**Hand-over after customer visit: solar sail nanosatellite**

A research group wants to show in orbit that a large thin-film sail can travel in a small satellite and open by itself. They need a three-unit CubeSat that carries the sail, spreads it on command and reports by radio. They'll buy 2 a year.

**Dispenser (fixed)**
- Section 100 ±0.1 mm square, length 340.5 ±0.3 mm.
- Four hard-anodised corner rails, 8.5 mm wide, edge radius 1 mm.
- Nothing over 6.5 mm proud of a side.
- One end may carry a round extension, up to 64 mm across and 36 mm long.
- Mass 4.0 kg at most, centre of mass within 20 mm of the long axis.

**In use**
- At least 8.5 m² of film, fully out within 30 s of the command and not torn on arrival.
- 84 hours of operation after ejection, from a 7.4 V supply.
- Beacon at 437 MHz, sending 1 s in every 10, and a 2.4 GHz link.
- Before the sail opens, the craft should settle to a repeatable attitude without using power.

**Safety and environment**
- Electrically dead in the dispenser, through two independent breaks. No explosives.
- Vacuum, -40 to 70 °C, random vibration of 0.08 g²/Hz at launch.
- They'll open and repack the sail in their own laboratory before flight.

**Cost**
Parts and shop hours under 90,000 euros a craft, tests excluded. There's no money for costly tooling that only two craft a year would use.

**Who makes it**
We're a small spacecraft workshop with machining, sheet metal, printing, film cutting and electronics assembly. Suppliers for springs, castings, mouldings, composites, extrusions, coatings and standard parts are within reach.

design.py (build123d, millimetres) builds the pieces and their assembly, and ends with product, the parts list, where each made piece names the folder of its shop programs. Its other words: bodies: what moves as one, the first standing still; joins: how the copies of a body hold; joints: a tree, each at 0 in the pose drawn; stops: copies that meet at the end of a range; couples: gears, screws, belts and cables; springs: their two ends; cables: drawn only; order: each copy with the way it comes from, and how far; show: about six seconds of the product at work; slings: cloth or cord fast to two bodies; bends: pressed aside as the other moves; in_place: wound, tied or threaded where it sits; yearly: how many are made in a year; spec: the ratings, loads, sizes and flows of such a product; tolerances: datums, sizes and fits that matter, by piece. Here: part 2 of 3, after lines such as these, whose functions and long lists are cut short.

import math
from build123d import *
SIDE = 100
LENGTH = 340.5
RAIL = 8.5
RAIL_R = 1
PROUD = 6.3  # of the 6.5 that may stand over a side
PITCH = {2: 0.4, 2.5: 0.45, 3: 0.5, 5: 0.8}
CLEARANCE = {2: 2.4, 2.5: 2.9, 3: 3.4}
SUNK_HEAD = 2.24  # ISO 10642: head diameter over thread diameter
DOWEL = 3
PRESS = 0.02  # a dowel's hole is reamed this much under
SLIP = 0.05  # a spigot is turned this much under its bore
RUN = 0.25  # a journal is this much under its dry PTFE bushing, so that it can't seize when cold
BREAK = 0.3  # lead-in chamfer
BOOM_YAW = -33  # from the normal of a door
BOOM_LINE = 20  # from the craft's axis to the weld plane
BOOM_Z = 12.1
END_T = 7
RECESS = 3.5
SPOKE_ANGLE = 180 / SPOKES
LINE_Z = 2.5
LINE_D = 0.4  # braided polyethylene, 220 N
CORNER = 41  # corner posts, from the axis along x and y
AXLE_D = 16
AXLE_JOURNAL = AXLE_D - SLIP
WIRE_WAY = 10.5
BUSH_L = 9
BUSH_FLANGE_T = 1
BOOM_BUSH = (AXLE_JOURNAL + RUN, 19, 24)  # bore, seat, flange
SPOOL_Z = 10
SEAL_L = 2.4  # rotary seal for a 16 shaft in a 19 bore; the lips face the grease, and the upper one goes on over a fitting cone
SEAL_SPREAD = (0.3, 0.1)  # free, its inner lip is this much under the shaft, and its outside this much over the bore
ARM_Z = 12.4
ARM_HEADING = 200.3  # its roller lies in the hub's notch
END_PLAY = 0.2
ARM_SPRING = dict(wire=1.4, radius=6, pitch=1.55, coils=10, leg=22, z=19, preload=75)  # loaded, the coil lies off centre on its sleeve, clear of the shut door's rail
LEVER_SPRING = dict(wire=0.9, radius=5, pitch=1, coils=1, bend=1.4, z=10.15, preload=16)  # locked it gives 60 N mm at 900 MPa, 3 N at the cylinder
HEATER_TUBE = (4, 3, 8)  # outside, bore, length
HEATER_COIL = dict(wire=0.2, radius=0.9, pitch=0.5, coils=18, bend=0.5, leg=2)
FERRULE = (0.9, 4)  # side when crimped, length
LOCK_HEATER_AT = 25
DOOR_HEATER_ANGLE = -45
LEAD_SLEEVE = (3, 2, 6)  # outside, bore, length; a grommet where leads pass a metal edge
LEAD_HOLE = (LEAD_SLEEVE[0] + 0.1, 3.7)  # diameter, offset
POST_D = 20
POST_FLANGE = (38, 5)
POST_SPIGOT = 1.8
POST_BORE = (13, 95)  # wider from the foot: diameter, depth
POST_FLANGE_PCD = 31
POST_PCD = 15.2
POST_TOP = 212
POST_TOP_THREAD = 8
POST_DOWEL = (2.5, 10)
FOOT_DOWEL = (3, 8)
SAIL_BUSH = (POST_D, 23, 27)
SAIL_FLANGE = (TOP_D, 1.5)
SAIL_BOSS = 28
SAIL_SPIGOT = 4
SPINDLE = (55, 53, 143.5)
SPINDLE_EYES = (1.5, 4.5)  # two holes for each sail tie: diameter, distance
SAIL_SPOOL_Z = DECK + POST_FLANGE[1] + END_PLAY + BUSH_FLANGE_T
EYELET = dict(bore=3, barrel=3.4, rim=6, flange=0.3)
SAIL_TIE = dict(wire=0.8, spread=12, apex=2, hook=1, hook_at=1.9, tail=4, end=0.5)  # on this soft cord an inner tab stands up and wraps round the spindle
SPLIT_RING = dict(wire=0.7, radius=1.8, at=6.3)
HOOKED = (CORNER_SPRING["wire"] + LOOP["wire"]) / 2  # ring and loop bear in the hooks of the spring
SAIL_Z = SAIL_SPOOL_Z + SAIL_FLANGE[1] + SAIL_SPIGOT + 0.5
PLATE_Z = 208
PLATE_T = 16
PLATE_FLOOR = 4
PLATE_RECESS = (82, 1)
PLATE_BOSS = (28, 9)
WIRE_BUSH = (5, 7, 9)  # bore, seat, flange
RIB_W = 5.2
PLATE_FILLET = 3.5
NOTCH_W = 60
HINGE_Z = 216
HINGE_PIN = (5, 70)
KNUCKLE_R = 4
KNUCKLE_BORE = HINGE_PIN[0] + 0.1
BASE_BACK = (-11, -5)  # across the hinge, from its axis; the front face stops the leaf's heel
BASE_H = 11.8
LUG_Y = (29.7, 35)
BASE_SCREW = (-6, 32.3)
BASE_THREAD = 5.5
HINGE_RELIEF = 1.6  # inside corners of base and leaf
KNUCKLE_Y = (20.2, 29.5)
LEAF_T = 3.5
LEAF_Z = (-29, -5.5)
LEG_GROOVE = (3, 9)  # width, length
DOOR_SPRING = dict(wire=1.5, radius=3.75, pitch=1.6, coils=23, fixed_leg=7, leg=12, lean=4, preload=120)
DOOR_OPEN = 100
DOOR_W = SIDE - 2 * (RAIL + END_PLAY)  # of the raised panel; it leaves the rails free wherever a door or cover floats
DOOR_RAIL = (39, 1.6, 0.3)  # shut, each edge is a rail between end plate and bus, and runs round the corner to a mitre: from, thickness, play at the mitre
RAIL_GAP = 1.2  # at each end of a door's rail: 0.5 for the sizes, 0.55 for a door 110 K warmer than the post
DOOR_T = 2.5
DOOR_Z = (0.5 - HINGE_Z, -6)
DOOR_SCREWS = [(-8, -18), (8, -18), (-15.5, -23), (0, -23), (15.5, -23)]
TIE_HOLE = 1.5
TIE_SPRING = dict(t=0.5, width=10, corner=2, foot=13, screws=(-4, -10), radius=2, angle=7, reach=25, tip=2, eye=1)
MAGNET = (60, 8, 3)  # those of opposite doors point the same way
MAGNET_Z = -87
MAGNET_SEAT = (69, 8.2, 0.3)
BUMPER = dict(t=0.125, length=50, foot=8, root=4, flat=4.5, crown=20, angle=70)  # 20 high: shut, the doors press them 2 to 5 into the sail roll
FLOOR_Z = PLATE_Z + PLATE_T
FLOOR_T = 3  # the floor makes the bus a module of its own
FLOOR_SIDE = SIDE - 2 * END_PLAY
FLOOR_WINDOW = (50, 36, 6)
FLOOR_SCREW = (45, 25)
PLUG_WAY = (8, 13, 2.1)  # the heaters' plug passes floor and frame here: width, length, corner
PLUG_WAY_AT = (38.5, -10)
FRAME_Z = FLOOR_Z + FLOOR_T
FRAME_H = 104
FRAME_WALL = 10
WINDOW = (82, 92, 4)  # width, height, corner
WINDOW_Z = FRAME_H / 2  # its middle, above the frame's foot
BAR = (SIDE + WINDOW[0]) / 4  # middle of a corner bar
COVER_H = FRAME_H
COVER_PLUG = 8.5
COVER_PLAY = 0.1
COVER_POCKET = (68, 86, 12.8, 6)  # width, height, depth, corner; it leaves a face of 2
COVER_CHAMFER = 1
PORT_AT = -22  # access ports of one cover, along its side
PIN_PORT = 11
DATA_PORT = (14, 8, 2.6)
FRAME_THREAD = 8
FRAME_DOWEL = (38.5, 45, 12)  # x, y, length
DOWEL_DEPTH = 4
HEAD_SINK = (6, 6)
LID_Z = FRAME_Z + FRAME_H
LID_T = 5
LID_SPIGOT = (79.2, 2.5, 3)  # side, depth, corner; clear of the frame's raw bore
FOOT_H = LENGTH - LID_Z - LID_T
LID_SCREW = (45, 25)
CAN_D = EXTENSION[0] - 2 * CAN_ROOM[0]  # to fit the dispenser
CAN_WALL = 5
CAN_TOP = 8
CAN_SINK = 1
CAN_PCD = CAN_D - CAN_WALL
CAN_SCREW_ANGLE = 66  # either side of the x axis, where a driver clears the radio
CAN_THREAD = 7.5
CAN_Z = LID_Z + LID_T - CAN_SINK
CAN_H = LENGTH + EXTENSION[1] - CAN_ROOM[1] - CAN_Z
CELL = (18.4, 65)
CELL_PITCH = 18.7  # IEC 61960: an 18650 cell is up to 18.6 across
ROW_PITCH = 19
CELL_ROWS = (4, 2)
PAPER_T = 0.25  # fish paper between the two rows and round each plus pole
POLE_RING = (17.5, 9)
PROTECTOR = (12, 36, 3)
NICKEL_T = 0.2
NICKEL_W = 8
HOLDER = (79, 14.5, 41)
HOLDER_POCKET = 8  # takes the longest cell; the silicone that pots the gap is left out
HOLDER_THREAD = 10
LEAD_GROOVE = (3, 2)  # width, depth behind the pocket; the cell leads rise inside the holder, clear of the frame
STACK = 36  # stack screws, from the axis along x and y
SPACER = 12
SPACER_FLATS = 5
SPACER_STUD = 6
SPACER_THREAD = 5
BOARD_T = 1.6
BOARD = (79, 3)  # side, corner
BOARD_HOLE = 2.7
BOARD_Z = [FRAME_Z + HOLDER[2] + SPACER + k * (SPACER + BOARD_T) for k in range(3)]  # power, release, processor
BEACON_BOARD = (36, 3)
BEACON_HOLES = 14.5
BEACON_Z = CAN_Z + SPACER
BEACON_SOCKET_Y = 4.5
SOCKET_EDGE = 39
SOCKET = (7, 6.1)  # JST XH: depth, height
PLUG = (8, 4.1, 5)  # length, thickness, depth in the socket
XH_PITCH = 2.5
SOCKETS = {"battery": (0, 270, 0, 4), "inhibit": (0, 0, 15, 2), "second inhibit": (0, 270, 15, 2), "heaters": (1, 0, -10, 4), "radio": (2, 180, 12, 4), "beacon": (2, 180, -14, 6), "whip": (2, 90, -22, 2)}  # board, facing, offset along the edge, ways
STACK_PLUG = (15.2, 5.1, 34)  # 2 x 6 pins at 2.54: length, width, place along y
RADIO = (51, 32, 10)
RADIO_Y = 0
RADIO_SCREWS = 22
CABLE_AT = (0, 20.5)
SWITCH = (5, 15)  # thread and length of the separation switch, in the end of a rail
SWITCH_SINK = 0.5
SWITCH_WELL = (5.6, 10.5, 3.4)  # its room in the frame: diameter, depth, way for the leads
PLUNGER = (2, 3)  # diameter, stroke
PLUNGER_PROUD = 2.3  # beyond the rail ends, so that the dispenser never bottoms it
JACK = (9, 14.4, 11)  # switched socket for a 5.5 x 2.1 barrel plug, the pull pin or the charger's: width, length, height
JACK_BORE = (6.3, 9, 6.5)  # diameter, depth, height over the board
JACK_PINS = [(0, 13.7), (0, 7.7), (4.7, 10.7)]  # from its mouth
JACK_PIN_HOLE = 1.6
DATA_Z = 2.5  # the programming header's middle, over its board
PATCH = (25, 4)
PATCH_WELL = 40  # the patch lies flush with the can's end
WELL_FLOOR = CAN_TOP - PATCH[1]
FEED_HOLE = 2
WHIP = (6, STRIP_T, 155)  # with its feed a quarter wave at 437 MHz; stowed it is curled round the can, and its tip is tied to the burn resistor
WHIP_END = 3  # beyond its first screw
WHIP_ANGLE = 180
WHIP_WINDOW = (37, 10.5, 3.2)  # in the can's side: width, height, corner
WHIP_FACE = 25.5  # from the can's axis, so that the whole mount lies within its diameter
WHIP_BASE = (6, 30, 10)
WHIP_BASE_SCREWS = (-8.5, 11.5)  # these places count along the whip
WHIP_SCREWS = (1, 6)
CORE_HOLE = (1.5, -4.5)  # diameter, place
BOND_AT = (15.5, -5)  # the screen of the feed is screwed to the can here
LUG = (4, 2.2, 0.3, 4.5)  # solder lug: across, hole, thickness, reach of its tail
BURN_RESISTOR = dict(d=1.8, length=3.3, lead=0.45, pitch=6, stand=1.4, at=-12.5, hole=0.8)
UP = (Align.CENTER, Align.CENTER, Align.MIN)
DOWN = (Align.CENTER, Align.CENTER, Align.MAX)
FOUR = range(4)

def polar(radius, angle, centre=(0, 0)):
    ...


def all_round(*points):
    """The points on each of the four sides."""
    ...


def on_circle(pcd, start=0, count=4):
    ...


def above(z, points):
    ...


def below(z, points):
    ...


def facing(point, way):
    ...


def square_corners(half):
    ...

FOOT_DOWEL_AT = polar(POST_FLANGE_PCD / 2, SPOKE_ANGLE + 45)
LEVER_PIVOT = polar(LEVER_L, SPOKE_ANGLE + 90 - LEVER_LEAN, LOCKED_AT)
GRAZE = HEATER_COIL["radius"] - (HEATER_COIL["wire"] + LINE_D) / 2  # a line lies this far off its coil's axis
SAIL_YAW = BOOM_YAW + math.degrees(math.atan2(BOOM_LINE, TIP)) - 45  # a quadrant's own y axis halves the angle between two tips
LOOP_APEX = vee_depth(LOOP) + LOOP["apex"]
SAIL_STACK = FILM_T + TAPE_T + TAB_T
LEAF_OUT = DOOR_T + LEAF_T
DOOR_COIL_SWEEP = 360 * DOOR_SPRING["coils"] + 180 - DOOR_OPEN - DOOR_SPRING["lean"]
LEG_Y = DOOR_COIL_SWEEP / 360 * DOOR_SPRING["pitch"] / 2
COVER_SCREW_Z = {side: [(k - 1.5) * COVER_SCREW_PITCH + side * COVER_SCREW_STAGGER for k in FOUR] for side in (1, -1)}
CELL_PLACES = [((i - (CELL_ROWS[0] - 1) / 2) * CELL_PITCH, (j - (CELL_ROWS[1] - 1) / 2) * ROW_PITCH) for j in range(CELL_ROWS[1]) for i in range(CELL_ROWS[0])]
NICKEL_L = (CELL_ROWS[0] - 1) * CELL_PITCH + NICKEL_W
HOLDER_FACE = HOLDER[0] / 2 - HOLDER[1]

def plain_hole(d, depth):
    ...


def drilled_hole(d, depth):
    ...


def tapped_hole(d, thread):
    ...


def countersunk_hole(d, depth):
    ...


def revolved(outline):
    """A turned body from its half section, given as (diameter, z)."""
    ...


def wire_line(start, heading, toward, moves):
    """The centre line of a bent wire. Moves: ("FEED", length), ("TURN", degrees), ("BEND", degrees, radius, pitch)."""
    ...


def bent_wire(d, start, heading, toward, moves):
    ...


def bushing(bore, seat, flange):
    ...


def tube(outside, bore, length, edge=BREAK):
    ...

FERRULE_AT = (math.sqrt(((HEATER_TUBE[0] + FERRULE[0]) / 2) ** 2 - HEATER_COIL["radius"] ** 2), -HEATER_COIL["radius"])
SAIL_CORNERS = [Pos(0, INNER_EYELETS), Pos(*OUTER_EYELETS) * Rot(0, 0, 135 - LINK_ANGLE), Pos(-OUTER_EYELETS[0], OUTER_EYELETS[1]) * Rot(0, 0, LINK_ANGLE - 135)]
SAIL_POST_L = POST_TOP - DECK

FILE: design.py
def make_sail_post():
    spigot, journal = AXLE_D - SLIP, POST_D - RUN
    flange, flange_t = POST_FLANGE
    with BuildPart() as post:
        add(revolved([(WIRE_WAY, -POST_SPIGOT), (spigot - 2 * BREAK, -POST_SPIGOT), (spigot, BREAK - POST_SPIGOT), (spigot, 0), (flange, 0), (flange, flange_t),
                      (journal, flange_t), (journal, SAIL_POST_L - BREAK), (journal - 2 * BREAK, SAIL_POST_L), (WIRE_WAY, SAIL_POST_L)]))
        with Locations(below(-POST_SPIGOT, [(0, 0)])):
            drilled_hole(*POST_BORE)
        with Locations(above(flange_t, on_circle(POST_FLANGE_PCD, SPOKE_ANGLE))):
            plain_hole(3, flange_t)  # M3
        with Locations(above(SAIL_POST_L, on_circle(POST_PCD, 45))):
            tapped_hole(2.5, POST_TOP_THREAD)
        with Locations((POST_PCD / 2, 0, SAIL_POST_L)):
            drilled_hole(POST_DOWEL[0] - PRESS, POST_DOWEL[1] / 2 + 1)
        with Locations(above(flange_t, [FOOT_DOWEL_AT])):
            plain_hole(FOOT_DOWEL[0] - PRESS, flange_t)
    return post.part


def make_sail_bushing():
    return bushing(*SAIL_BUSH)


def make_spindle_end():
    (flange, flange_t), spigot, top = SAIL_FLANGE, SPINDLE[1] - 2 * SLIP, SAIL_FLANGE[1] + SAIL_SPIGOT
    return revolved([(SAIL_BUSH[1], 0), (flange, 0), (flange, flange_t), (spigot, flange_t), (spigot, top - BREAK), (spigot - 2 * BREAK, top), (SAIL_BOSS, top),
                     (SAIL_BOSS, BUSH_L), (SAIL_BUSH[1], BUSH_L)])


SPINDLE_Z = SAIL_SPOOL_Z + SAIL_FLANGE[1]
TIE_EYES = [Rot(0, 0, 90 * k) * facing((side * SPINDLE_EYES[1] / 2, SPINDLE[0] / 2, SAIL_Z + SAIL_STACK / 2 + SAIL_TIE["hook"] - SPINDLE_Z), (0, 1, 0)) for k in FOUR for side in (1, -1)]


def make_spindle_tube():
    with BuildPart() as spindle:
        add(tube(*SPINDLE, edge=0))
        with Locations(TIE_EYES):
            plain_hole(SPINDLE_EYES[0], SPINDLE[0] - SPINDLE[1])
    return spindle.part


# Interface plate, hinges and doors. Hinge pieces have their origin on the pin, x outward and the door shut.

def plate_bay():
    """One of four pockets between the diagonal ribs; it opens to the side, where the hinge sits."""
    apex, half, out = RIB_W / math.sqrt(2), LUG_Y[1] + END_PLAY, SIDE / 2 + PLATE_T
    with BuildSketch() as bay:
        Polygon((apex, 0), (apex + half, -half), (out, -half), (out, half), (apex + half, half), align=None)
        Circle(PLATE_BOSS[0] / 2, mode=Mode.SUBTRACT)
        fillet([v for v in bay.vertices() if v.X < SIDE / 2 and abs(v.Y) > 1], PLATE_FILLET)
    return bay.sketch


def plate_outline():
    with BuildSketch() as outline:
        RectangleRounded(SIDE, SIDE, RAIL_R)
        with PolarLocations(SIDE / 2 + BASE_BACK[1], 4):
            RectangleRounded(PLATE_T, NOTCH_W, PLATE_FILLET, align=(Align.MIN, Align.CENTER), mode=Mode.SUBTRACT)
    return outline.sketch


BASE_SCREWS = all_round(*[(SIDE / 2 + BASE_SCREW[0], side * BASE_SCREW[1]) for side in (1, -1)])
FRAME_DOWELS = [FRAME_DOWEL[:2], (-FRAME_DOWEL[0], -FRAME_DOWEL[1])]


def make_interface_plate():
    with BuildPart() as plate:
        extrude(plate_outline(), PLATE_T)
        with BuildSketch(Plane.XY.offset(PLATE_FLOOR)):
            with PolarLocations(0, 4):
                add(plate_bay())
        extrude(amount=PLATE_T, dir=(0, 0, 1), mode=Mode.SUBTRACT)
        with Locations((0, 0, PLATE_T)):  # the middle is sunk, to let the heater leads out under the battery
            plain_hole(PLATE_BOSS[0] + 2 * PLATE_FILLET, PLATE_T - PLATE_BOSS[1])
            plain_hole(WIRE_BUSH[1], PLATE_T)
        with Locations(below(0, [(0, 0)])):
            plain_hole(*PLATE_RECESS)
            plain_hole(POST_D - RUN + SLIP, POST_TOP - PLATE_Z)
        with Locations(above(PLATE_BOSS[1], on_circle(POST_PCD, 45))):
            plain_hole(CLEARANCE[2.5], PLATE_BOSS[1])
        with Locations((POST_PCD / 2, 0, PLATE_BOSS[1])):
            plain_hole(POST_DOWEL[0] - PRESS, PLATE_BOSS[1])
        with Locations(below(0, BASE_SCREWS)):
            countersunk_hole(3, PLATE_FLOOR)
        with Locations(below(0, square_corners(BAR))):
            plain_hole(*HEAD_SINK)
            plain_hole(CLEARANCE[3], PLATE_T)
        with Locations(above(PLATE_T, FRAME_DOWELS)):
            drilled_hole(DOWEL - PRESS, DOWEL_DEPTH + 1)
    return plate.part


def make_wire_bushing():
    return bushing(*WIRE_BUSH)


BASE_THREADS = below(-KNUCKLE_R, [(BASE_SCREW[0], side * BASE_SCREW[1]) for side in (1, -1)])


def hinge_base_plan():
    back, front = BASE_BACK
    with BuildSketch() as plan:
        with Locations((back, 0)):
            Rectangle(KNUCKLE_R - back, 2 * LUG_Y[1], align=(Align.MIN, Align.CENTER))
        with Locations((front, 0)):
            Rectangle(KNUCKLE_R - front, 2 * LUG_Y[0], align=(Align.MIN, Align.CENTER), mode=Mode.SUBTRACT)
        with Locations([(front, side * (LUG_Y[0] - HINGE_RELIEF)) for side in (1, -1)]):
            Circle(HINGE_RELIEF, mode=Mode.SUBTRACT)
    return plan.sketch


def make_hinge_base():
    back, front = BASE_BACK
    with BuildPart() as base:
        with BuildSketch(Plane.XZ):
            Circle(KNUCKLE_R)
            Rectangle(-front, 2 * KNUCKLE_R, align=(Align.MAX, Align.CENTER))
            with Locations((back, -KNUCKLE_R)):
                Rectangle(front - back, BASE_H, align=Align.MIN)
            Circle((HINGE_PIN[0] - PRESS) / 2, mode=Mode.SUBTRACT)
        extrude(amount=LUG_Y[1], both=True)
        extrude(hinge_base_plan(), BASE_H, both=True, mode=Mode.INTERSECT)
        with Locations(facing((0, LUG_Y[1], 0), (0, 1, 0))):  # the pin is tight in the far lug only
            plain_hole(KNUCKLE_BORE, LUG_Y[1])
        with Locations(BASE_THREADS):
            tapped_hole(3, BASE_THREAD)
    return base.part


GROOVE_FLOOR = DOOR_SPRING["radius"] + DOOR_SPRING["wire"] / 2


LEAF_THREADS = [facing((LEAF_OUT, *p), (1, 0, 0)) for p in DOOR_SCREWS]


def hinge_leaf_plan():
    with BuildSketch(Plane.YZ) as plan:
        with Locations((0, LEAF_Z[0])):
            Rectangle(2 * KNUCKLE_Y[1], KNUCKLE_R - LEAF_Z[0], align=(Align.CENTER, Align.MIN))
        with Locations((0, LEAF_Z[1])):
            RectangleRounded(2 * KNUCKLE_Y[0], -LEAF_Z[0], HINGE_RELIEF, align=(Align.CENTER, Align.MIN), mode=Mode.SUBTRACT)
    return plan.sketch


def leg_groove():
    with BuildSketch(Plane.YZ.offset(DOOR_T)) as groove:
        with Locations((LEG_Y, LEAF_Z[1])):
            SlotOverall(2 * LEG_GROOVE[1], LEG_GROOVE[0], rotation=90)
    return groove.sketch


def make_hinge_leaf():
    with BuildPart() as leaf:
        with BuildSketch(Plane.XZ):
            Circle(KNUCKLE_R)
            Rectangle(LEAF_OUT, 2 * KNUCKLE_R, align=(Align.MIN, Align.CENTER))  # its square heel meets the base when the door is open
            with Locations((DOOR_T, 0)):
                Rectangle(LEAF_T, -LEAF_Z[0], align=(Align.MIN, Align.MAX))
            Circle(KNUCKLE_BORE / 2, mode=Mode.SUBTRACT)
        extrude(amount=KNUCKLE_Y[1], both=True)
        extrude(hinge_leaf_plan(), LEAF_OUT, both=True, mode=Mode.INTERSECT)
        extrude(leg_groove(), GROOVE_FLOOR - DOOR_T, mode=Mode.SUBTRACT)  # seat for the spring's leg
        with Locations(LEAF_THREADS):
            plain_hole(2.5, LEAF_T)  # M2.5
    return leaf.part


def door_spring_wire():
    """As it stands with the door open. One leg bears on the interface plate, the other lies in the leaf; shutting the door winds it tighter."""
    s = DOOR_SPRING
    heading, toward = (Vector(v).rotate(Axis.Y, s["lean"]) for v in ((0, 0, 1), (1, 0, 0)))
    return dict(d=s["wire"], start=tuple(Vector(0, -LEG_Y, 0) - toward * s["radius"] - heading * s["fixed_leg"]), heading=tuple(heading), toward=tuple(toward),
                moves=[("FEED", s["fixed_leg"]), ("BEND", DOOR_COIL_SWEEP, s["radius"], s["pitch"]), ("FEED", s["leg"])])


def make_door_spring():
    return bent_wire(**door_spring_wire())


TIE_Z = LINE_Z - HINGE_Z
DOOR_RAIL_Z = (END_T + RAIL_GAP - HINGE_Z, PLATE_Z - RAIL_GAP - HINGE_Z)
TIE_SEAT = Plane((DOOR_T, 0, TIE_Z + TIE_SPRING["reach"]), x_dir=(0, 0, -1), z_dir=(1, 0, 0)).location  # on the door, at the leaf's bend
TIE_THREADS = [TIE_SEAT * Pos(x, 0) for x in TIE_SPRING["screws"]]
TIE_LEG = Pos(0, 0, TIE_SPRING["radius"] + TIE_SPRING["t"]) * Rot(0, -TIE_SPRING["angle"], 0) * Pos(0, 0, -TIE_SPRING["radius"])  # the leaf's outer face, beyond the bend


def make_door():
    with BuildPart() as door:
        with Locations((0, 0, DOOR_Z[0])):
            Box(DOOR_T, DOOR_W, DOOR_Z[1] - DOOR_Z[0], align=(Align.MIN, Align.CENTER, Align.MIN))
        with BuildSketch(Plane.XY.offset(DOOR_RAIL_Z[0])):
            inner, thickness, play = DOOR_RAIL
            end = math.degrees(math.acos(play / RAIL_R / math.sqrt(2))) - 45  # where the rounded edge meets the mitre
            edge = [polar(RAIL_R, a, (-RAIL_R, SIDE / 2 - RAIL_R)) for a in (0, end / 2, end)]
            with BuildLine():
                ThreePointArc(*edge)
                Polyline(edge[2], (-thickness, SIDE / 2 - thickness - play), (-thickness, inner), (0, inner), edge[0])
            make_face()
            mirror(about=Plane.XZ)
        extrude(amount=DOOR_RAIL_Z[1] - DOOR_RAIL_Z[0], dir=(0, 0, 1))
        with BuildSketch(Plane.YZ):
            with Locations((0, MAGNET_Z)):
                SlotOverall(*MAGNET_SEAT[:2])
        extrude(amount=MAGNET_SEAT[2], mode=Mode.SUBTRACT)
        with Locations([facing((0, *p), (-1, 0, 0)) for p in DOOR_SCREWS]):
            countersunk_hole(2.5, DOOR_T)
        with Locations(facing((0, 0, TIE_Z), (-1, 0, 0))):
            plain_hole(TIE_HOLE, DOOR_T)
        with Locations(TIE_THREADS):
            plain_hole(2, DOOR_T)  # M2
    return door.part


def make_tie_spring():
    """As it stands with its line burnt through; its foot lies on z = 0."""
    s = TIE_SPRING
    with BuildPart() as leaf:
        with BuildSketch(Plane.XZ):
            with BuildLine():
                foot = Line((-s["foot"], s["t"] / 2), (0, s["t"] / 2))
                bend = JernArc(foot @ 1, foot % 1, s["radius"] + s["t"] / 2, s["angle"])
                Line(bend @ 1, bend @ 1 + (bend % 1) * (s["reach"] + s["tip"]))
            trace(line_width=s["t"])
        extrude(amount=s["width"] / 2, both=True)
        across = leaf.edges().filter_by(lambda edge: abs(edge.length - s["t"]) < 0.001).group_by(Axis.X)
        fillet(across[0] + across[-1], s["corner"])
        with Locations([(x, 0, s["t"]) for x in s["screws"]]):
            plain_hole(CLEARANCE[2], s["t"])
        with Locations(TIE_LEG * Pos(s["reach"], 0, s["t"])):
            plain_hole(s["eye"], 3 * s["t"])
    return leaf.part


def make_bumper():
    """A bow of film on two feet, which lie on z = 0."""
    b = BUMPER
    root, crown, angle = b["root"] + b["t"] / 2, b["crown"] + b["t"] / 2, math.radians(b["angle"])
    half = b["foot"] + (root + crown) * math.sin(angle) + b["flat"] * math.cos(angle)
    with BuildPart() as bumper:
        with BuildSketch(Plane.XZ):
            with BuildLine() as bow:
                run = Line((-half, b["t"] / 2), (b["foot"] - half, b["t"] / 2))
                for radius, turn, straight in (root, b["angle"], b["flat"]), (crown, -2 * b["angle"], b["flat"]), (root, b["angle"], b["foot"]):
                    arc = JernArc(run @ 1, run % 1, radius, turn)
                    run = Line(arc @ 1, arc @ 1 + (arc % 1) * straight)
            trace(line_width=b["t"])
        extrude(amount=b["length"] / 2, both=True)
    return bumper.part


# Bus

COVER_SCREWS = [Rot(0, 0, 90 * k) * facing((BAR, side * SIDE / 2, WINDOW_Z + z), (0, side, 0)) for k in FOUR for side in (1, -1) for z in COVER_SCREW_Z[side]]
LID_SCREWS = all_round(*[(LID_SCREW[0], side * LID_SCREW[1]) for side in (1, -1)])
WINDOW_DEPTH = FRAME_WALL + 1
FOOT_BAR = WINDOW_Z - WINDOW[1] / 2
TOP_BAR = FRAME_H - FOOT_BAR - WINDOW[1]
DOWEL_WAY = FOOT_BAR + WINDOW[2] / 2  # runs out in the window's corner


def dowel_slot():
    """The second dowel only clocks the frame: its slot points at the first."""
    with BuildSketch() as slot:
        with Locations(FRAME_DOWELS[1]):
            SlotCenterToCenter(1, DOWEL + PRESS, rotation=math.degrees(math.atan2(FRAME_DOWEL[1], FRAME_DOWEL[0])))
    return slot.sketch


FLOOR_SCREWS = all_round(FLOOR_SCREW)
SWITCH_AT = ((SIDE - RAIL) / 2,) * 2
SWITCH_TURNS = [Rot(0, 0, 0), Rot(0, 0, 270)]  # two switches, in neighbouring rail ends


def plug_way():
    with BuildSketch() as opening:
        with Locations(PLUG_WAY_AT):
            RectangleRounded(*PLUG_WAY)
    return opening.sketch


def floor_outline():
    with BuildSketch() as outline:
        RectangleRounded(FLOOR_SIDE, FLOOR_SIDE, RAIL_R)
        RectangleRounded(*FLOOR_WINDOW, rotation=90, mode=Mode.SUBTRACT)
        add(plug_way(), mode=Mode.SUBTRACT)
        with Locations(square_corners(BAR) + FRAME_DOWELS):
            Circle(CLEARANCE[3] / 2, mode=Mode.SUBTRACT)
    return outline.sketch


def make_bus_floor():
    with BuildPart() as floor:
        extrude(floor_outline(), FLOOR_T)
        with Locations(below(0, FLOOR_SCREWS + square_corners(STACK))):
            countersunk_hole(2.5, FLOOR_T)
    return floor.part


def switch_well():
    """Open toward the inside, so that the leads drop in with the lid."""
    with BuildSketch(Plane.XY.offset(FRAME_H)) as well:
        with Locations(SWITCH_AT):
            Circle(SWITCH_WELL[0] / 2)
        SlotCenterPoint(polar(FRAME_WALL / 2, 225, SWITCH_AT), SWITCH_AT, SWITCH_WELL[2])
    return well.sketch


def make_bus_frame():
    with BuildPart() as frame:
        with BuildSketch():
            RectangleRounded(SIDE, SIDE, RAIL_R)
            Rectangle(SIDE - 2 * FRAME_WALL, SIDE - 2 * FRAME_WALL, mode=Mode.SUBTRACT)
        extrude(amount=FRAME_H)
        with BuildSketch(*[Plane(Rot(0, 0, 90 * k) * Plane.YZ.location * Pos(0, WINDOW_Z, SIDE / 2)) for k in FOUR]):
            RectangleRounded(*WINDOW)
        extrude(amount=-WINDOW_DEPTH, mode=Mode.SUBTRACT)
        with Locations(COVER_SCREWS):
            countersunk_hole(2.5, FRAME_WALL)
        with Locations(below(0, square_corners(BAR))):
            tapped_hole(3, FRAME_THREAD)
        with Locations(below(0, FRAME_DOWELS[:1])):
            plain_hole(DOWEL + PRESS, DOWEL_WAY)
        extrude(dowel_slot(), DOWEL_WAY, mode=Mode.SUBTRACT)
        extrude(plug_way(), FOOT_BAR, mode=Mode.SUBTRACT)
        with Locations(above(FRAME_H, LID_SCREWS)):
            plain_hole(2.5, TOP_BAR)  # M2.5
        with Locations(below(0, FLOOR_SCREWS)):
            plain_hole(2.5, FOOT_BAR)  # M2.5
        for turn in SWITCH_TURNS:
            extrude(turn * switch_well(), -SWITCH_WELL[1], mode=Mode.SUBTRACT)
    return frame.part


PLUG_SIZE = (WINDOW[0] - 2 * COVER_PLAY, WINDOW[1] - 2 * COVER_PLAY, WINDOW[2])
COVER_RIM = (PLUG_SIZE[0] - COVER_POCKET[0]) / 2
COVER_THREADS = [facing((side * PLUG_SIZE[0] / 2, y, BAR - SIDE / 2), (side, 0, 0)) for side in (1, -1) for y in COVER_SCREW_Z[side]]


def make_bus_cover():
    """Lies on the frame with z outward; screws through the rails reach the edges of its plug."""
    with BuildPart() as cover:
        with BuildSketch():
            RectangleRounded(DOOR_W, COVER_H, RAIL_R + COVER_CHAMFER)
        extrude(amount=PROUD)
        chamfer(cover.edges().group_by(Axis.Z)[-1], COVER_CHAMFER)
        with BuildSketch():
            RectangleRounded(*PLUG_SIZE)
        extrude(amount=-COVER_PLUG)
        with BuildSketch(Plane.XY.offset(-COVER_PLUG)):
            RectangleRounded(*COVER_POCKET[:2], COVER_POCKET[3])
        extrude(amount=COVER_POCKET[2], mode=Mode.SUBTRACT)
        with Locations(COVER_THREADS):
            plain_hole(2.5, COVER_RIM + 1)  # M2.5
    return cover.part


def cover_ports():
    """In front of the pull-pin socket and the programming header."""
    with BuildSketch() as ports:
        with Locations((PORT_AT, BOARD_Z[0] + BOARD_T + JACK_BORE[2] - FRAME_Z - WINDOW_Z)):
            Circle(PIN_PORT / 2)
        with Locations((PORT_AT, BOARD_Z[2] + BOARD_T + DATA_Z - FRAME_Z - WINDOW_Z)):
            RectangleRounded(*DATA_PORT)
    return ports.sketch


def make_port_cover():
    with BuildPart() as cover:
        add(make_bus_cover())
        extrude(cover_ports(), PROUD, mode=Mode.SUBTRACT)
    return cover.part


RADIO_PLACES = [(side * RADIO_SCREWS, RADIO_Y) for side in (1, -1)]
CAN_SCREWS = [polar(CAN_PCD / 2, half + side * CAN_SCREW_ANGLE) for half in (0, 180) for side in (-1, 1)]
LID_DEPTH = LID_T + LID_SPIGOT[1]

def make_bus_lid():
    with BuildPart() as lid:
        with BuildSketch():
            RectangleRounded(SIDE, SIDE, RAIL_R)
        extrude(amount=LID_T)
        with BuildSketch(Plane.XY.offset(LID_T)):  # the ends of the rails
            with Locations(all_round(SWITCH_AT)):
                RectangleRounded(RAIL, RAIL, RAIL_R)
        extrude(amount=FOOT_H)
        with BuildSketch():
            RectangleRounded(LID_SPIGOT[0], LID_SPIGOT[0], LID_SPIGOT[2])
        extrude(amount=-LID_SPIGOT[1])
        with Locations((0, 0, LID_T)):
            plain_hole(CAN_D + 2 * SLIP, CAN_SINK)
        with Locations(above(LID_T, LID_SCREWS)):
            countersunk_hole(2.5, LID_T)
        with Locations(above(LID_T - CAN_SINK, RADIO_PLACES), below(-LID_SPIGOT[1], CAN_SCREWS)):
            countersunk_hole(2.5, LID_DEPTH)
        for d, places in (2.5, square_corners(BEACON_HOLES)), (WIRE_BUSH[1], [CABLE_AT]):  # M2.5, reamed
            with Locations(above(LID_T, places)):
                plain_hole(d, LID_DEPTH)
        with Locations([turn * Pos(*SWITCH_AT, LID_T + FOOT_H) for turn in SWITCH_TURNS]):
            plain_hole(SWITCH[0], LID_T + FOOT_H)  # M5
    return lid.part


WHIP_MOUNT = Rot(0, 0, WHIP_ANGLE) * Pos(WHIP_FACE, 0, CAN_H - CAN_TOP - WHIP_BASE[2] / 2)  # on the can: x outward, y along the whip
WHIP_BASE_THREADS = above(WHIP_BASE[2] / 2, [(-WHIP_BASE[0] / 2, y) for y in WHIP_BASE_SCREWS])
WHIP_BASE_HOLES = [WHIP_MOUNT * place * Pos(0, 0, CAN_TOP) for place in WHIP_BASE_THREADS]
BOND_THREAD = Rot(0, 0, WHIP_ANGLE) * Pos(*BOND_AT, CAN_H - PATCH[1])
PATCH_FEED = Pos(0, 0, CAN_H - PATCH[1])
WHIP_WINDOW_DEPTH = CAN_D / 2 - WHIP_FACE + WHIP_BASE[0] + 2.5


def whip_window():
    with BuildSketch(Plane(Rot(0, 0, WHIP_ANGLE) * Pos(CAN_D / 2, 0, CAN_H - CAN_TOP - WHIP_WINDOW[1] / 2) * Plane.YZ.location)) as window:
        RectangleRounded(*WHIP_WINDOW)
    return window.sketch


def make_can():
    bore, outside, well = CAN_D - 2 * CAN_WALL, CAN_D, CAN_H - PATCH[1]
    with BuildPart() as can:
        add(revolved([(bore, 0), (outside - 2 * BREAK, 0), (outside, BREAK), (outside, CAN_H - COVER_CHAMFER), (outside - 2 * COVER_CHAMFER, CAN_H),
                      (PATCH_WELL, CAN_H), (PATCH_WELL, well), (0, well), (0, CAN_H - CAN_TOP), (bore, CAN_H - CAN_TOP)]))
        with Locations(below(0, CAN_SCREWS)):
            tapped_hole(2.5, CAN_THREAD)
        extrude(whip_window(), -WHIP_WINDOW_DEPTH, mode=Mode.SUBTRACT)
        with Locations(WHIP_BASE_HOLES):
            countersunk_hole(2.5, CAN_TOP)
        with Locations(BOND_THREAD):
            plain_hole(2, WELL_FLOOR)  # M2; the anodising is masked round it
        with Locations(PATCH_FEED):
            plain_hole(FEED_HOLE, WELL_FLOOR)
    return can.part


WHIP_THREADS = [facing((0, y, 0), (1, 0, 0)) for y in WHIP_SCREWS]
WHIP_CORE_HOLE = facing((0, CORE_HOLE[1], 0), (1, 0, 0))
RESISTOR_HOLES = [facing((0, BURN_RESISTOR["at"], side * BURN_RESISTOR["pitch"] / 2), (1, 0, 0)) for side in (1, -1)]


def make_whip_base():
    """An insulating block; the whip lies on x = 0."""
    with BuildPart() as base:
        Box(*WHIP_BASE, align=(Align.MAX, Align.CENTER, Align.CENTER))
        with Locations(WHIP_BASE_THREADS):
            plain_hole(2.5, WHIP_BASE[2])  # M2.5
        for d, places in (2, WHIP_THREADS), (CORE_HOLE[0], [WHIP_CORE_HOLE]), (BURN_RESISTOR["hole"], RESISTOR_HOLES):  # M2, drilled
            with Locations(places):
                plain_hole(d, WHIP_BASE[0])
    return base.part


WHIP_TIE = WHIP_SCREWS[0] + WHIP[2] - 2 * WHIP_END


def whip_outline():
    with BuildSketch() as outline:
        with Locations((WHIP_SCREWS[0] - WHIP_END, 0)):
            SlotOverall(WHIP[2], WHIP[0], align=(Align.MIN, Align.CENTER))
        with Locations([(x, 0) for x in WHIP_SCREWS]):
            Circle(CLEARANCE[2] / 2, mode=Mode.SUBTRACT)
        with Locations((WHIP_TIE, 0)):
            Circle(TIE_HOLE / 2, mode=Mode.SUBTRACT)
    return outline.sketch


def make_whip_antenna():
    with BuildPart() as whip:
        extrude(whip_outline(), WHIP[1])
    return whip.part


CELL_POCKET = (CELL_ROWS[0] * CELL_PITCH, CELL_ROWS[1] * ROW_PITCH, CELL_PITCH / 2 - BREAK)
HOLDER_LEADS = [(side * CELL_PITCH, side * ROW_PITCH / 2) for side in (-1, 1)]  # where a lead is soldered to each row
HOLDER_SCREWS = [(side * STACK, STACK - HOLDER_FACE) for side in (1, -1)]
HOLDER_THREADS = above(HOLDER[2] / 2, HOLDER_SCREWS) + below(-HOLDER[2] / 2, HOLDER_SCREWS)


def lead_grooves():
    with BuildSketch(Plane.XZ) as grooves:
        for x, z in HOLDER_LEADS:
            SlotCenterPoint((x, (z + HOLDER[2]) / 2), (x, z), LEAD_GROOVE[0])
    return grooves.sketch


def make_cell_holder():
    """Caps one end of the brick of cells; its open face lies on y = 0."""
    with BuildPart() as holder:
        Box(*HOLDER, align=(Align.CENTER, Align.MIN, Align.CENTER))
        with BuildSketch(Plane.XZ):
            RectangleRounded(*CELL_POCKET)
        extrude(amount=-HOLDER_POCKET, mode=Mode.SUBTRACT)
        extrude(lead_grooves(), -HOLDER_POCKET - LEAD_GROOVE[1], mode=Mode.SUBTRACT)
        with Locations(HOLDER_THREADS):
            tapped_hole(2.5, HOLDER_THREAD)
    return holder.part


def separator_outline():
    with BuildSketch() as outline:
        Rectangle(CELL_POCKET[0] - 1, CELL[1])
    return outline.sketch


def make_cell_separator():
    with BuildPart() as separator:
        extrude(separator_outline(), PAPER_T)
    return separator.part


def nickel_outline(rows):
    with BuildSketch() as outline:
        RectangleRounded(NICKEL_L, NICKEL_W + (rows - 1) * ROW_PITCH, RAIL_R)
    return outline.sketch


def make_terminal_strip():
    with BuildPart() as strip:
        extrude(nickel_outline(1), NICKEL_T)
    return strip.part


def make_series_plate():
    with BuildPart() as plate:
        extrude(nickel_outline(2), NICKEL_T)
    return plate.part


def bare_board(side, corner, holes):
    with BuildPart() as board:
        with BuildSketch():
            RectangleRounded(side, side, corner)
            with Locations(square_corners(holes)):
                Circle(BOARD_HOLE / 2, mode=Mode.SUBTRACT)
        extrude(amount=BOARD_T)
    return board.part


JACK_HOLES = [(PORT_AT + x, y - SOCKET_EDGE) for x, y in JACK_PINS]


def make_power_board():
    with BuildPart() as board:
        add(bare_board(*BOARD, STACK))
        with Locations(above(BOARD_T, JACK_HOLES)):
            plain_hole(JACK_PIN_HOLE, BOARD_T)
    return board.part


def make_release_board():
    return bare_board(*BOARD, STACK)


def make_processor_board():
    return bare_board(*BOARD, STACK)


def make_beacon_board():
    return bare_board(*BEACON_BOARD, BEACON_HOLES)


# Bought parts, to their sheets

def screw_shank(d, length):
    with BuildPart() as shank:
        Cylinder(d / 2, length, align=DOWN)
        chamfer(shank.edges().sort_by(Axis.Z)[0], d / 10)
    return shank.part


def hex_socket(top, across, depth):
    with BuildPart() as socket:
        with BuildSketch(Plane.XY.offset(top)):
            RegularPolygon(across / 2, 6, major_radius=False)
        extrude(amount=-depth)
    return socket.part


def make_countersunk_screw(d, length):
    with BuildPart() as screw:
        add(screw_shank(d, length))
        Cone(d / 2, SUNK_HEAD * d / 2, (SUNK_HEAD - 1) * d / 2, align=DOWN)
        add(hex_socket(0, {2: 1.3, 2.5: 1.5, 3: 2}[d], 0.4 * d), mode=Mode.SUBTRACT)
    return screw.part


def make_cap_screw(d, length):
    head, key = {2: (3.8, 1.5), 2.5: (4.5, 2), 3: (5.5, 2.5)}[d]
    with BuildPart() as screw:
        Cylinder(head / 2, d, align=UP)
        chamfer(screw.edges().sort_by(Axis.Z)[-1], d / 12)
        add(screw_shank(d, length))
        add(hex_socket(d, key, 0.55 * d), mode=Mode.SUBTRACT)
    return screw.part


def make_dowel(d, length):
    with BuildPart() as dowel:
        Cylinder(d / 2, length, align=UP)
        chamfer(dowel.edges().filter_by(GeomType.CIRCLE), d / 10)
    return dowel.part


def make_board_spacer():
    with BuildPart() as spacer:
        with BuildSketch():
            RegularPolygon(SPACER_FLATS / 2, 6, major_radius=False)
        extrude(amount=SPACER)
        add(screw_shank(2.5, SPACER_STUD))
        with Locations((0, 0, SPACER)):
            plain_hole(2.5, SPACER_THREAD)
    return spacer.part


def make_hub_seal():
    """Drawn free, its heel on z = 0; the spring in its groove is left undrawn."""
    outside, lip, heel = BOOM_BUSH[1] + SEAL_SPREAD[1], AXLE_JOURNAL - SEAL_SPREAD[0], BOOM_BUSH[0] + 0.1
    return revolved([(heel, 0), (outside - BREAK, 0), (outside, BREAK), (outside, SEAL_L), (outside - 0.8, SEAL_L), (outside - 0.8, 0.8), (heel + 0.6, 0.8),
                     (lip + 0.7, SEAL_L), (lip, SEAL_L), (lip, SEAL_L - 0.4), (heel, 0.8)])


def make_heater_tube():
    with BuildPart() as sleeve:
        Cylinder(HEATER_TUBE[0] / 2, HEATER_TUBE[2])
        Cylinder(HEATER_TUBE[1] / 2, HEATER_TUBE[2], mode=Mode.SUBTRACT)
    return sleeve.part


def make_heater_ferrule():
    with BuildPart() as ferrule:
        Box(FERRULE[0], *FERRULE)
        Cylinder(HEATER_COIL["wire"] / 2, FERRULE[1], mode=Mode.SUBTRACT)
    return ferrule.part


def make_split_ring():
    with BuildPart() as ring:
        with Locations(Pos(0, SPLIT_RING["at"]) * Rot(0, 90, 0)):
            Torus(SPLIT_RING["radius"], SPLIT_RING["wire"] / 2)
    return ring.part


def make_solder_lug():
    """Its tail points along -x."""
    across, hole, thickness, reach = LUG
    with BuildPart() as lug:
        with BuildSketch():
            Circle(across / 2)
            Rectangle(reach, hole, align=(Align.MAX, Align.CENTER))
            Circle(hole / 2, mode=Mode.SUBTRACT)
        extrude(amount=thickness)
    return lug.part


def make_burn_resistor():
    """Stands off x = 0 on its two leads."""
    r = BURN_RESISTOR
    leg = [("FEED", WHIP_BASE[0] + r["stand"]), ("BEND", 90, 1, 0)]
    with BuildPart() as resistor:
        add(bent_wire(r["lead"], (-WHIP_BASE[0] - 1, 0, -r["pitch"] / 2), (1, 0, 0), (0, 0, 1), [*leg, ("FEED", r["pitch"] - 2), *reversed(leg)]))
        with Locations((r["stand"], 0, 0)):
            Cylinder(r["d"] / 2, r["length"])
    return resistor.part


def make_lead_sleeve():
    return tube(*LEAD_SLEEVE, edge=0)


def make_eyelet():
    e, top = EYELET, SAIL_STACK
    return revolved([(e["bore"], -e["flange"]), (e["rim"], -e["flange"]), (e["rim"], 0), (e["barrel"], 0), (e["barrel"], top), (e["rim"], top),
                     (e["rim"], top + e["flange"]), (e["bore"], top + e["flange"])])


def make_bar_magnet():
    with BuildPart() as magnet:
        Box(MAGNET[2], *MAGNET[:2], align=(Align.MAX, Align.CENTER, Align.CENTER))
    return magnet.part


CELL_SHOULDER = CELL[1] - 1.2


def make_cell():
    d, length = CELL
    return revolved([(0, 0), (d - 0.8, 0), (d, 0.5), (d, CELL_SHOULDER - 0.5), (d - 0.8, CELL_SHOULDER), (6.6, CELL_SHOULDER), (6.6, length), (0, length)])


def make_pole_ring():
    return tube(*POLE_RING, PAPER_T, edge=0)


THERMISTOR = (4, 6, 1.5)


def make_thermistor():
    with BuildPart() as chip:
        Box(*THERMISTOR, align=UP)
    return chip.part


def make_protection_module():
    with BuildPart() as module:
        Box(*PROTECTOR, align=UP)
    return module.part


def make_plug(ways, pinch=0):
    """Points along -x; its leads leave at x = 0."""
    with BuildPart() as plug:
        Box(PLUG[0], ways * XH_PITCH + 0.8 - pinch, PLUG[1], align=(Align.MAX, Align.CENTER, Align.CENTER))
        with Locations((-PLUG[0], 0, PLUG[1] / 2)):
            Box(PLUG[2], 1, 0.5, align=(Align.MIN, Align.CENTER, Align.MIN))  # key
    return plug.part


def make_socket(ways):
    """Its mouth is at x = 0."""
    with BuildPart() as socket:
        Box(SOCKET[0], ways * XH_PITCH + 2.4, SOCKET[1], align=(Align.MAX, Align.CENTER, Align.CENTER))
        with Locations((PLUG[0] - PLUG[2], 0, 0)):
            add(make_plug(ways, 2 * PRESS), mode=Mode.SUBTRACT)
    return socket.part


def make_stack_connector():
    with BuildPart() as connector:
        Box(*STACK_PLUG[:2], SPACER, align=UP)
    return connector.part


RADIO_THREAD = 5


def make_radio():
    with BuildPart() as radio:
        Box(*RADIO, align=DOWN)
        fillet(radio.edges().filter_by(Axis.Z), 2)
        with Locations([(side * RADIO_SCREWS, 0) for side in (1, -1)]):
            plain_hole(2.5, RADIO_THREAD)
    return radio.part


def make_patch_antenna():
    with BuildPart() as patch:
        Box(PATCH[0], *PATCH, align=UP)
        fillet(patch.edges().filter_by(Axis.Z), 2)
    return patch.part


SWITCH_LUG = (0.4, 1.2, 3)
LUG_PITCH = 2
SWITCH_TOP = LENGTH - SWITCH_SINK
PLUNGER_L = 11
PLUNGER_Z = LENGTH + PLUNGER_PROUD - PLUNGER_L


def make_separation_switch():
    """A threaded sleeve with two solder lugs; its mouth lies on z = 0."""
    with BuildPart() as switch:
        Cylinder(SWITCH[0] / 2, SWITCH[1], align=DOWN)
        with Locations([(0, side * LUG_PITCH / 2, -SWITCH[1]) for side in (1, -1)]):
            Box(SWITCH_LUG[1], SWITCH_LUG[0], SWITCH_LUG[2], align=DOWN)
        plain_hole(PLUNGER[0] + SLIP, SWITCH_TOP - PLUNGER_Z + PLUNGER[1])
    return switch.part


def make_pull_pin_socket():
    """Stands on its board, with its mouth at y = 0."""
    d, depth, height = JACK_BORE
    with BuildPart() as socket:
        Box(*JACK, align=(Align.CENTER, Align.MIN, Align.MIN))
        with Locations(facing((0, 0, height), (0, -1, 0))):
            plain_hole(d, depth)
            Cylinder(1, depth, align=DOWN)  # the centre pin
    return socket.part


# Where the groups stand
SIDES = [Rot(0, 0, 90 * k) for k in FOUR]
SPOOL = Pos(0, 0, SPOOL_Z) * Rot(0, 0, BOOM_YAW)
BOOMS = [side * Rot(0, 0, BOOM_YAW) * Pos(0, BOOM_LINE, BOOM_Z) for side in SIDES]
ARMS = [side * Pos(CORNER, CORNER, ARM_Z) * Rot(0, 0, ARM_HEADING) for side in SIDES]
ARM_SPRINGS = [side * Pos(CORNER, CORNER, ARM_SPRING["z"]) for side in SIDES]
LEVER_SPRING_PLACE = Pos(*LEVER_PIVOT, LEVER_SPRING["z"])
QUADRANTS = [side * Pos(0, 0, SAIL_Z) * Rot(0, 0, SAIL_YAW) for side in SIDES]
INNER_CORNERS = [quadrant * SAIL_CORNERS[0] for quadrant in QUADRANTS]
OUTER_CORNERS = [quadrant * corner for quadrant in QUADRANTS for corner in SAIL_CORNERS[1:]]
CORNER_SPRINGS = [corner * Pos(0, HOOKED - LOOP_APEX, 0) * Rot(90, 0, 45) for corner in OUTER_CORNERS]
HINGES = [side * Pos(SIDE / 2, 0, HINGE_Z) for side in SIDES]
DOORS = [place * Rot(0, -DOOR_OPEN, 0) for place in HINGES]
HEATER_AXES = [Rot(0, 0, DOOR_HEATER_ANGLE), Rot(0, 0, SPOKE_ANGLE)]
HEATERS = [axis * Pos(x, 0, LINE_Z) * Plane.YZ.location for axis, x in zip(HEATER_AXES, (0, LOCK_HEATER_AT))]
FERRULES = [heater * Pos(end * FERRULE_AT[0], FERRULE_AT[1], end * FERRULE[1] / 2) * Rot(0, 0, math.degrees(math.atan2(FERRULE_AT[1], end * FERRULE_AT[0]))) for heater in HEATERS for end in (-1, 1)]
CARRIER = HEATER_AXES[0] * Pos(0, 0, RECESS)
FLOOR_SLEEVE = Pos(PLUG_WAY_AT[0] - (PLUG_WAY[0] - LEAD_SLEEVE[0]) / 2, PLUG_WAY_AT[1], FLOOR_Z + (FLOOR_T - LEAD_SLEEVE[2]) / 2)
BATTERY = Pos(0, 0, FRAME_Z + HOLDER[2] / 2)
CELLS = [BATTERY * facing((x, math.copysign(CELL[1] / 2, z), z), (0, -z, 0)) for x, z in CELL_PLACES]
PROTECTOR_PLACE, THERMISTOR_PLACE = (BATTERY * Pos(x, 0, z + CELL[0] / 2) for x, z in CELL_PLACES[CELL_ROWS[0]::2])
MOUTHS = {name: Rot(0, 0, angle) * Pos(SOCKET_EDGE, offset, BOARD_Z[level] + BOARD_T + SOCKET[1] / 2) for name, (level, angle, offset, _) in SOCKETS.items()}
MOUTHS["can"] = Pos(0, BEACON_SOCKET_Y, BEACON_Z + BOARD_T + SOCKET[0]) * Rot(0, 0, 90) * Rot(0, -90, 0)
PLUGS = {name: place * Pos(PLUG[0] - PLUG[2], 0, 0) for name, place in MOUTHS.items()}
COVERS = [side * Pos(SIDE / 2, 0, FRAME_Z + WINDOW_Z) * Plane.YZ.location for side in SIDES]
SWITCH_PLACE = Pos(*SWITCH_AT, SWITCH_TOP) * Rot(0, 0, 45)
CAN = Pos(0, 0, CAN_Z)
WHIP_FOOT = CAN * WHIP_MOUNT
WHIP_PLANE = WHIP_FOOT * Plane.YZ.location
FEED_LUG = WHIP_PLANE * Pos(WHIP_SCREWS[0], 0, WHIP[1])
BOND_LUG = CAN * BOND_THREAD * Pos(0, 0, -WELL_FLOOR) * Rot(180, 0, 0)
RESISTOR = WHIP_FOOT * Pos(0, BURN_RESISTOR["at"], 0)
PATCH_Z = CAN_Z + CAN_H - PATCH[1]
LID_UNDER = LID_Z - LID_SPIGOT[1]


def copies(piece, places):
    return [place * piece for place in places]


def numbered(name, count, first=1):
    return [f"{name}-{n}" for n in range(first, first + count)]


def share(name, k, count):
    """The copies that side k has of a piece."""
    return numbered(name, count, k * count + 1)


def spot(place, x=0, y=0, z=0):
    return [round(v, 3) for v in (place * Pos(x, y, z)).position]


def way(place, x=0, y=0, z=0):
    return [round(v, 5) for v in (place * Pos(x, y, z)).position - place.position]


def made(material, finish, *names, **more):
    return {name: dict(folder=name.lower().replace(" ", "_"), material=material, finish=finish, **more) for name in names}


def standard(size, *names):
    return {name: {"bought": size, "material": "stainless steel 316", "finish": "stainless steel"} for name in names}


def unit(name, material, finish, grams, **more):
    return dict(bought=name, material=material, finish=finish, grams=grams, **more)


def thread(male, d, start, end):
    return {"male": male, "d": d, "pitch": PITCH[d], "from": list(start), "to": list(end)}


def hinge(name, at, axis, on="frame", **more):
    return dict(name=name, type="hinge", on=on, moves=name, at=list(at), axis=list(axis), **more)


def put(copies, side=(0, 0, 1), travel=60):
    return {"put": [copies] if isinstance(copies, str) else copies, "from": list(side), "travel": travel}


def built_aside(name, steps, side=(0, 0, 1), travel=60):
    return [{"group": name, "steps": steps}, put("@" + name, side, travel)]


def each(name, value):
    return {f"{name} {k + 1}": value for k in FOUR}


def first(copy):
    return {"put": [copy]}


def lead(d, finish, *points, body="frame"):
    return {"d": d, "finish": finish, "through": [[body, list(at), list(heading)] for at, heading in points]}


def wire_ends(wire, place):
    line = wire_line(*(wire[key] for key in ("start", "heading", "toward", "moves")))
    return [spot(place, *(line @ end)) for end in (0, 1)]


X, Y, Z = (1, 0, 0), (0, 1, 0), (0, 0, 1)
BACK_X, BACK_Y, BELOW = (-1, 0, 0), (0, -1, 0), (0, 0, -1)
TURNS = 17.5  # of the boom spool, counted at the bare hub; on the growing coil the same travel takes 13.3
SPOOL_RANGE = round(360 * TURNS)
SHOW_WIND = 8 * 360
ALLOY, STAINLESS, SPRING_STEEL = "aluminium 6061-T6", "stainless steel 303", "stainless spring steel 301"
GOLD, BARE = "#c9a35a anodised aluminium", "aluminium"
HARD = "#55524b anodised aluminium"  # hard anodised, 0.03 thick; threads and fitted holes are masked


def pin(name, index):
    """Where a lead leaves a plug."""
    ways = SOCKETS["beacon" if name == "can" else name][3]
    return spot(PLUGS[name], 0, (index - (ways - 1) / 2) * XH_PITCH, 0)


OVER_HOLDER = FRAME_Z + HOLDER[2] + 4


def protector_pad(index, end=-1):
    return spot(PROTECTOR_PLACE, (index - 1.5) * 3, end * PROTECTOR[1] / 2, PROTECTOR[2] / 2)


def cell_lead(finish, level, end, pad):
    """From a strip, up the groove in its holder and over to the protection module."""
    x, z = HOLDER_LEADS[level]
    groove, stop, back = end * (HOLDER_FACE + HOLDER_POCKET + LEAD_GROOVE[1] / 2), protector_pad(pad, end), (0, -end, 0)
    start = spot(BATTERY, end * x, end * (CELL[1] / 2 + NICKEL_T + 0.7), z)
    return lead(1.4, finish, (start, Z), ((start[0], groove, start[2] + 6), Z), ((start[0], groove, FRAME_Z + HOLDER[2]), Z), *[((0, groove, OVER_HOLDER + 3), BACK_X)] * (start[0] > 0),
                ((stop[0], end * 26, OVER_HOLDER), back), (stop, back))


def battery_lead(d, finish, start, index):
    end = pin("battery", index)
    return lead(d, finish, (start, BACK_Y), ((start[0], -27, OVER_HOLDER - 1), BACK_Y), (((start[0] + end[0]) / 2, -41, OVER_HOLDER), (end[0] - start[0], -20, 0)), ((end[0], -49, end[2] - 6), Z), (end, Y))


CORES = [f"{colour} plastic" for colour in ("red", "black", "yellow", "green", "blue", "white")]
HEATER_CORES = ["red plastic", "yellow plastic"] * 2
CORE_D = 0.8
COAX = (1.2, "#b07a4a plastic")
OVER_STACK = 319


def inhibit_lead(index, side, turn):
    """From the power board, over the stack and into a corner of the frame; laid out for the first switch, then turned."""
    start, diagonal, lug_z = pin("inhibit", index), way(SWITCH_PLACE, 1), -SWITCH[1] - SWITCH_LUG[2] / 2
    run = [(start, X), ((48, start[1], start[2] + 7), Z), ((47, start[1] + 2, OVER_STACK - 10), Z), ((36, 24 + side, OVER_STACK), (-1, 1, 0.6)),
           *[(spot(SWITCH_PLACE, x, side * apart / 2, lug_z), diagonal) for x, apart in ((-FRAME_WALL, CORE_D), (-FRAME_WALL / 2, CORE_D), (-SWITCH_LUG[1] / 2, LUG_PITCH))]]
    return lead(CORE_D, "blue plastic", *[(spot(turn, *at), way(turn, *heading)) for at, heading in run])


def heater_lead(index, finish, heater, end):
    """From the release board, past the cells and under the floor, down both hollow posts and out through the carrier into the ferrule at one end of a coil."""
    start, axis, side = pin("heaters", index), HEATER_AXES[heater], (index - 1.5) * CORE_D
    bore, y = polar(1.2, 270 + 90 * (0, 2, 1, 3)[index] - 45 * heater), PLUG_WAY_AT[1] + side
    bus = [(start, X), ((48, start[1], start[2] - 7), BELOW), ((46, y, 250), BELOW), ((38.6, y, 235), BELOW),
           *[(spot(FLOOR_SLEEVE, *polar(0.57, 90 * index + 45), z), BELOW) for z in (LEAD_SLEEVE[2], 0)], ((31, y + 1, 218), (-3, 1, 0)), ((8, side - 2, 222), (-3, 1, 0))]
    sleeve = [(spot(CARRIER, (heater - 0.5) * end, end * LEAD_HOLE[1], z), BELOW) for z in (LEAD_SLEEVE[2], 0.5)]
    run = {(0, end): [(-3.6 * end, 4.6 * end, -end, -end)], (1, 1): [(12, 8.2, 1, 0.3)], (1, -1): [(-5, -7.5, 0.5, -1), (6, -10.5, 1, 0.2), (27, -7, 1, 0), (29.5, -4.6, 0, 1)]}[heater, end]
    return lead(CORE_D, finish, *bus, ((*bore, PLATE_Z + PLATE_BOSS[1] + BUSH_FLANGE_T), BELOW), ((*bore, 30), BELOW), *sleeve, *[(spot(axis, x, y, 1.2), way(axis, dx, dy)) for x, y, dx, dy in run],
                (spot(HEATERS[heater], end * FERRULE_AT[0], FERRULE_AT[1]), way(axis, end)))


def radio_lead(index, finish):
    start, y = pin("radio", index), -12 - (index - 1.5) * CORE_D
    return lead(CORE_D, finish, (start, BACK_X), ((-47, start[1], OVER_STACK - 3.5), Z), ((-42, y, OVER_STACK), X), ((-RADIO[0] / 2, y, 322), X))


def through_lid(index):
    x, y = polar(1.5, 45 * index + 90, CABLE_AT)
    return ((x, y, 326), Z), ((x, y, 354), Z)


def beacon_lead(index, finish):
    """From the processor board, under the lid and up through it into the can."""
    start, end, side = pin("beacon", index), pin("can", index), (2.5 - index) * CORE_D
    return lead(CORE_D, finish, (start, BACK_X), ((-47, start[1], OVER_STACK - 3.5), Z), ((-42, 14 + side, OVER_STACK), X), *[((x, CABLE_AT[1] + side, OVER_STACK), X) for x in (-27, -8)],
                *through_lid(index), ((end[0] / 2, 11, 364), BACK_Y), (end, BELOW))


def whip_lead(index, side):
    """From the processor board into the can, to one leg of the burn resistor."""
    start, end = pin("whip", index), spot(RESISTOR, -WHIP_BASE[0] - 1, 0, side * BURN_RESISTOR["pitch"] / 2)
    return lead(CORE_D, CORES[index], (start, Y), ((start[0], 47, OVER_STACK - 3.5), Z), ((start[0], 42, OVER_STACK), BACK_Y), ((8, CABLE_AT[1] + side, OVER_STACK), BACK_X), *through_lid(6 + index),
                ((-8, 18, end[2]), (-1, -0.7, 0)), (end, way(WHIP_FOOT, 1)))


SCREEN_END = spot(BOND_LUG, 0.5 - LUG[3], 0, LUG[2] + COAX[0] / 2)


def burnt_line(body, place, start, end):
    """What is left of a line that a heater has parted; it runs along x of place."""
    along = way(place, math.copysign(1, end - start))
    return lead(LINE_D, "white cord", (spot(place, start), along), (spot(place, end), along), body=body)


LOCK_LINE = HEATER_AXES[1] * Pos(0, -GRAZE, LINE_Z)


def boom_of(corner):
    """The number of the boom that draws an outer corner."""
    return (corner + 1) // 2 % 4 + 1


def boom_set(k):
    corners = [n for n in range(8) if boom_of(n) == k + 1]
    return [f"Inner boom strip-{k + 1}", f"Outer boom strip-{k + 1}", f"Tip standoff-{k + 1}", *share("Tip screw", k, 2),
            *[copy for n in corners for copy in (f"Outer tab-{n + 1}", f"Wire loop-{n + 1}", f"Corner spring-{n + 1}", f"Split ring-{n + 1}", *share("Outer eyelet", n, 2))]]


def boom_steps(k):
    boom = BOOMS[k]
    return built_aside(f"boom {k + 1}", [first(f"Inner boom strip-{k + 1}"), put(f"Outer boom strip-{k + 1}", way(boom, y=1), 30),
                                         put(f"Tip standoff-{k + 1}", way(boom, y=-1), 30), put(share("Tip screw", k, 2), way(boom, y=1), 10)], way(boom, 1), 60) + [
        put(share("Root screw", k, 2), way(boom, y=1), 10)]


def arm_steps(k):
    arm, n = ARMS[k], k + 1
    coil = built_aside(f"coil {n}", [first(f"Spring sleeve-{n}"), put(f"Arm spring-{n}", Z, 40)], way(arm, -1, 0.5), 40)
    return built_aside(f"arm {n}", [first(f"Pressure arm-{n}"), put(share("Arm roller", k, 2), way(arm, 1, -1), 20), put(share("Roller pin", k, 2), Z, 40), *coil], Z, 60)


def hinge_steps(k):
    place, n = HINGES[k], k + 1
    return built_aside(f"hinge {n}", [first(f"Hinge base-{n}"), put(f"Door spring-{n}", way(place, 1), 30), put(f"Hinge leaf-{n}", way(place, 1, 0, -1), 30),
                                      put(f"Hinge pin-{n}", way(place, y=1), 80)], Z, 40) + [put(share("Hinge screw", k, 2), BELOW, 15)]


def door_steps(k):
    inward, n = way(DOORS[k], -1), k + 1
    return built_aside(f"door {n}", [first(f"Door-{n}"), put([f"Bar magnet-{n}", *share("Bumper", k, 2)], inward, 30),
                                     *[put(copy, way(DOORS[k], 1), 10) for copy in (f"Tie spring-{n}", share("Tie spring screw", k, 2))]], inward, 10) + [put(share("Door screw", k, 5), inward, 10)]


def quadrant_steps(k):
    # The eyelets go in as plain tubes and are rolled over in a hand press
    n = k + 1
    return built_aside(f"quadrant {n}", [first(f"Sail quadrant-{n}"), put(f"Edge tape-{n}", Z, 5), put([f"Inner tab-{n}", *share("Outer tab", k, 2)], Z, 5),
                                         {"put": share("Inner eyelet", k, 2) + share("Outer eyelet", k, 4), "in_place": "opened"}], way(QUADRANTS[k], y=1), 200) + [
        {"put": [f"Sail tie-{n}"], "in_place": "tied"}]


def heater_steps(k):
    ferrules = [put(copy, way(HEATERS[k], z=end), 10) for copy, end in zip(share("Heater ferrule", k, 2), (1, -1))]
    coil = {"put": [f"Heater coil-{k + 1}"], "in_place": "threaded"}  # one leg is bent over once the coil is in its tube
    return built_aside(f"heater {k + 1}", [first(f"Heater tube-{k + 1}"), coil, *ferrules], BELOW, 10)


def row_steps(row):
    return [step for n in range(4 * row, 4 * row + 4) for step in built_aside(f"cell {n + 1}", [first(f"Lithium-ion cell-{n + 1}"), put(f"Pole ring-{n + 1}", way(CELLS[n], z=1), 10)], BACK_Y, 70)]


def cover_steps(k):
    side, cover = SIDES[k], [*numbered("Bus cover", 3), "Port cover-1"][k]
    return [put(cover, way(side, 1), 20), put(numbered("Cover screw", 4, 8 * k + 1), way(side, y=1), 20), put(numbered("Cover screw", 4, 8 * k + 5), way(side, y=-1), 20)]
